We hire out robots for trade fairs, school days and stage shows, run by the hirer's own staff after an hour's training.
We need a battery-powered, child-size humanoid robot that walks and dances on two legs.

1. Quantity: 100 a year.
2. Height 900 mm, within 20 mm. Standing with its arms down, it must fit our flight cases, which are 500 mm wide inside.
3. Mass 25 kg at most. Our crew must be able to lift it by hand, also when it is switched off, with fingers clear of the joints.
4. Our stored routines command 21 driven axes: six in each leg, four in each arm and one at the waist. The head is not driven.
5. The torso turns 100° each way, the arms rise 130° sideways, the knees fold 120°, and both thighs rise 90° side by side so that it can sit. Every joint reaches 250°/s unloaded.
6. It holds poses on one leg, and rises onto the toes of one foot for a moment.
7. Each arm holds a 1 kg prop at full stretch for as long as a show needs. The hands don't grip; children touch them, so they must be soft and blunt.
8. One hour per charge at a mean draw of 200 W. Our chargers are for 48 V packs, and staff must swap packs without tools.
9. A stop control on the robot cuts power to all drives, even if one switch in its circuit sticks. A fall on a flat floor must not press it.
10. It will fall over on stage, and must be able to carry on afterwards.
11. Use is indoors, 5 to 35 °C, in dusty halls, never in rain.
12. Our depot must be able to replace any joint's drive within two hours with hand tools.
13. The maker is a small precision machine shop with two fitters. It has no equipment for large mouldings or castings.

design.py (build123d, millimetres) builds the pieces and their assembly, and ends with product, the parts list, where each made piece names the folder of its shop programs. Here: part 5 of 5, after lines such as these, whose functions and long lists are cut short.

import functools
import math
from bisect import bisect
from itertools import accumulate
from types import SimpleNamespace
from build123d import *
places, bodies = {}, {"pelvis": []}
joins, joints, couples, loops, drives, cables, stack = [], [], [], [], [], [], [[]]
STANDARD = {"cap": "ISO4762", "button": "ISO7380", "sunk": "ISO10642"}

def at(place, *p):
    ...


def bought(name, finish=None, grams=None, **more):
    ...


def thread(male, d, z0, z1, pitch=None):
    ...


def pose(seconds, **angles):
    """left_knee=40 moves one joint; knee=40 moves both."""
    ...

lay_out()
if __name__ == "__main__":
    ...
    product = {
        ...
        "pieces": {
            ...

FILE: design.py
            "Computer": bought("single-board computer with heat sink and WLAN, 12 V 7 W", "black", 130),
            "Bus interface": bought("USB interface for 5 CAN FD buses with 3 inputs and radio receiver, 5 V 1 W", "green", 18),
            "Inertial sensor": bought("inertial sensor module, 6 axes, USB, 5 V 0.2 W", "black", 6),
            "Fan": bought("axial fan 30 x 30 x 10, 12 V 1 W, 7 m3/h", "black plastic", 8),
            "Brake resistor": bought("aluminium-housed resistor 4.7 ohm 25 W, 600 J in a pulse", "aluminium", 14),
            "Thermal fuse": bought("thermal fuse 128 C, 15 A, 60 V DC, insulated, with a screw lug", "tin-plated steel", 2),
            "Speaker": bought("film loudspeaker 36 mm with adhesive back, 8 ohm 1 W", "black", 8),
            "Ear lamp": bought("round LED module 30 x 3, 12 V 0.3 W", "white", 3),
            "Stop button": bought("latching mushroom stop switch for a 16 mm hole, 2 NC, 3 A", "red plastic", 16, threads=[thread(True, 16, -0.5, -10, 1)]),
            "Stop button nut": bought("panel nut M16 x 1", "grey plastic", 1.5, threads=[thread(False, 16, 0, 4, 1)]),
            **{name: bought(f"{STANDARD[name.split()[0].lower()]} {name.split()[-1]}", "blackened steel") for name in places if " screw M" in name},
        },
        "bodies": bodies, "joins": joins, "joints": joints, "loops": loops, "couples": couples, "drives": drives, "order": stack[0],
        # 48 V rail: from the 13-cell pack (5 Ah, 40 A peak) by two 4 mm2 leads and a keyed plug to the power board, through its 40 A fuse and its motor switch, which precharges through 4.7 ohm, to five harnesses,
        # each behind a fuse of its own: the two legs (1.5 mm2, 20 A each), the two arms and the waist (0.75 mm2, 10 A each). The controller holds each harness to its fuse, and all together to 40 A.
        # A harness has a power pair and a CAN pair, and is looped through the latching plug of each of its drives; the last plug holds the bus's far 120 ohms.
        # The drive's own board feeds the motor through three pins and sockets (13 A peak small, 21 A large) and reads the rotor's and the output's encoder. There are no brakes: when the power goes, a capacitor on the board holds its three lower transistors on, which short the motor, and the joints give way slowly.
        # From 57.7 V, set by a 2.5 V reference, the power board's chopper leads what the drives feed back through two wires into the brake resistor (12 A in pulses), also with the motor switch open.
        # A slow 4 A fuse on the board opens that branch if the chopper sticks on, a thermal fuse on the resistor if it runs hot, and the computer reads the branch's voltage.
        # 12 V rail: 1 A from the power board's converter, by two wires each to computer (7 W, and 2.2 W that it passes on), fan (1 W) and the two ear lamps (0.3 W).
        # 5 V rail: from the computer's USB ports to the bus interface, whose CAN pairs and three inputs reach the power board by one lead, and to the inertial sensor. The speaker hangs on the computer.
        # The stop button's two contacts, on four wires, each hold one of the motor switch's two banks on: either cuts all drives. The computer stays on, and reads the voltage behind each bank.
        "cables": cables,
        "balances": True,
        "tools": [{"on": f"Hand ball-{k + 1}", "at": at(place, 0, 0, 0), "payload_kg": 1} for k, place in enumerate(places["Hand ball"])],
        "show": [
            pose(1, shoulder_roll=80, shoulder_yaw=0, elbow=60),
            pose(1.2, waist=35, left_hip_pitch=65, left_knee=90, left_ankle_pitch=-35, left_hip_roll=15, right_shoulder_pitch=70, left_shoulder_pitch=-35, shoulder_roll=25, shoulder_yaw=20),
            pose(1.5, waist=-35, left_hip_pitch=0, left_knee=0, left_ankle_pitch=0, left_hip_roll=0, right_hip_pitch=65, right_knee=90, right_ankle_pitch=-35, right_hip_roll=15, right_shoulder_pitch=-35, left_shoulder_pitch=70),
            pose(1.3, waist=0, hip_pitch=30, knee=55, ankle_pitch=25, hip_roll=12, hip_yaw=20, ankle_roll=12, shoulder_pitch=0, shoulder_roll=85, shoulder_yaw=70, elbow=70),
            pose(1.2, hip_pitch=0, knee=0, ankle_pitch=0, hip_roll=0, hip_yaw=0, ankle_roll=0, shoulder_roll=0, shoulder_yaw=0, elbow=0),
        ],
        "spec": {"grams": 20000, "size": [None, None, 900], "volts": 48, "watts": 200, "run_hours": 1},  # the mass is an estimate
    }
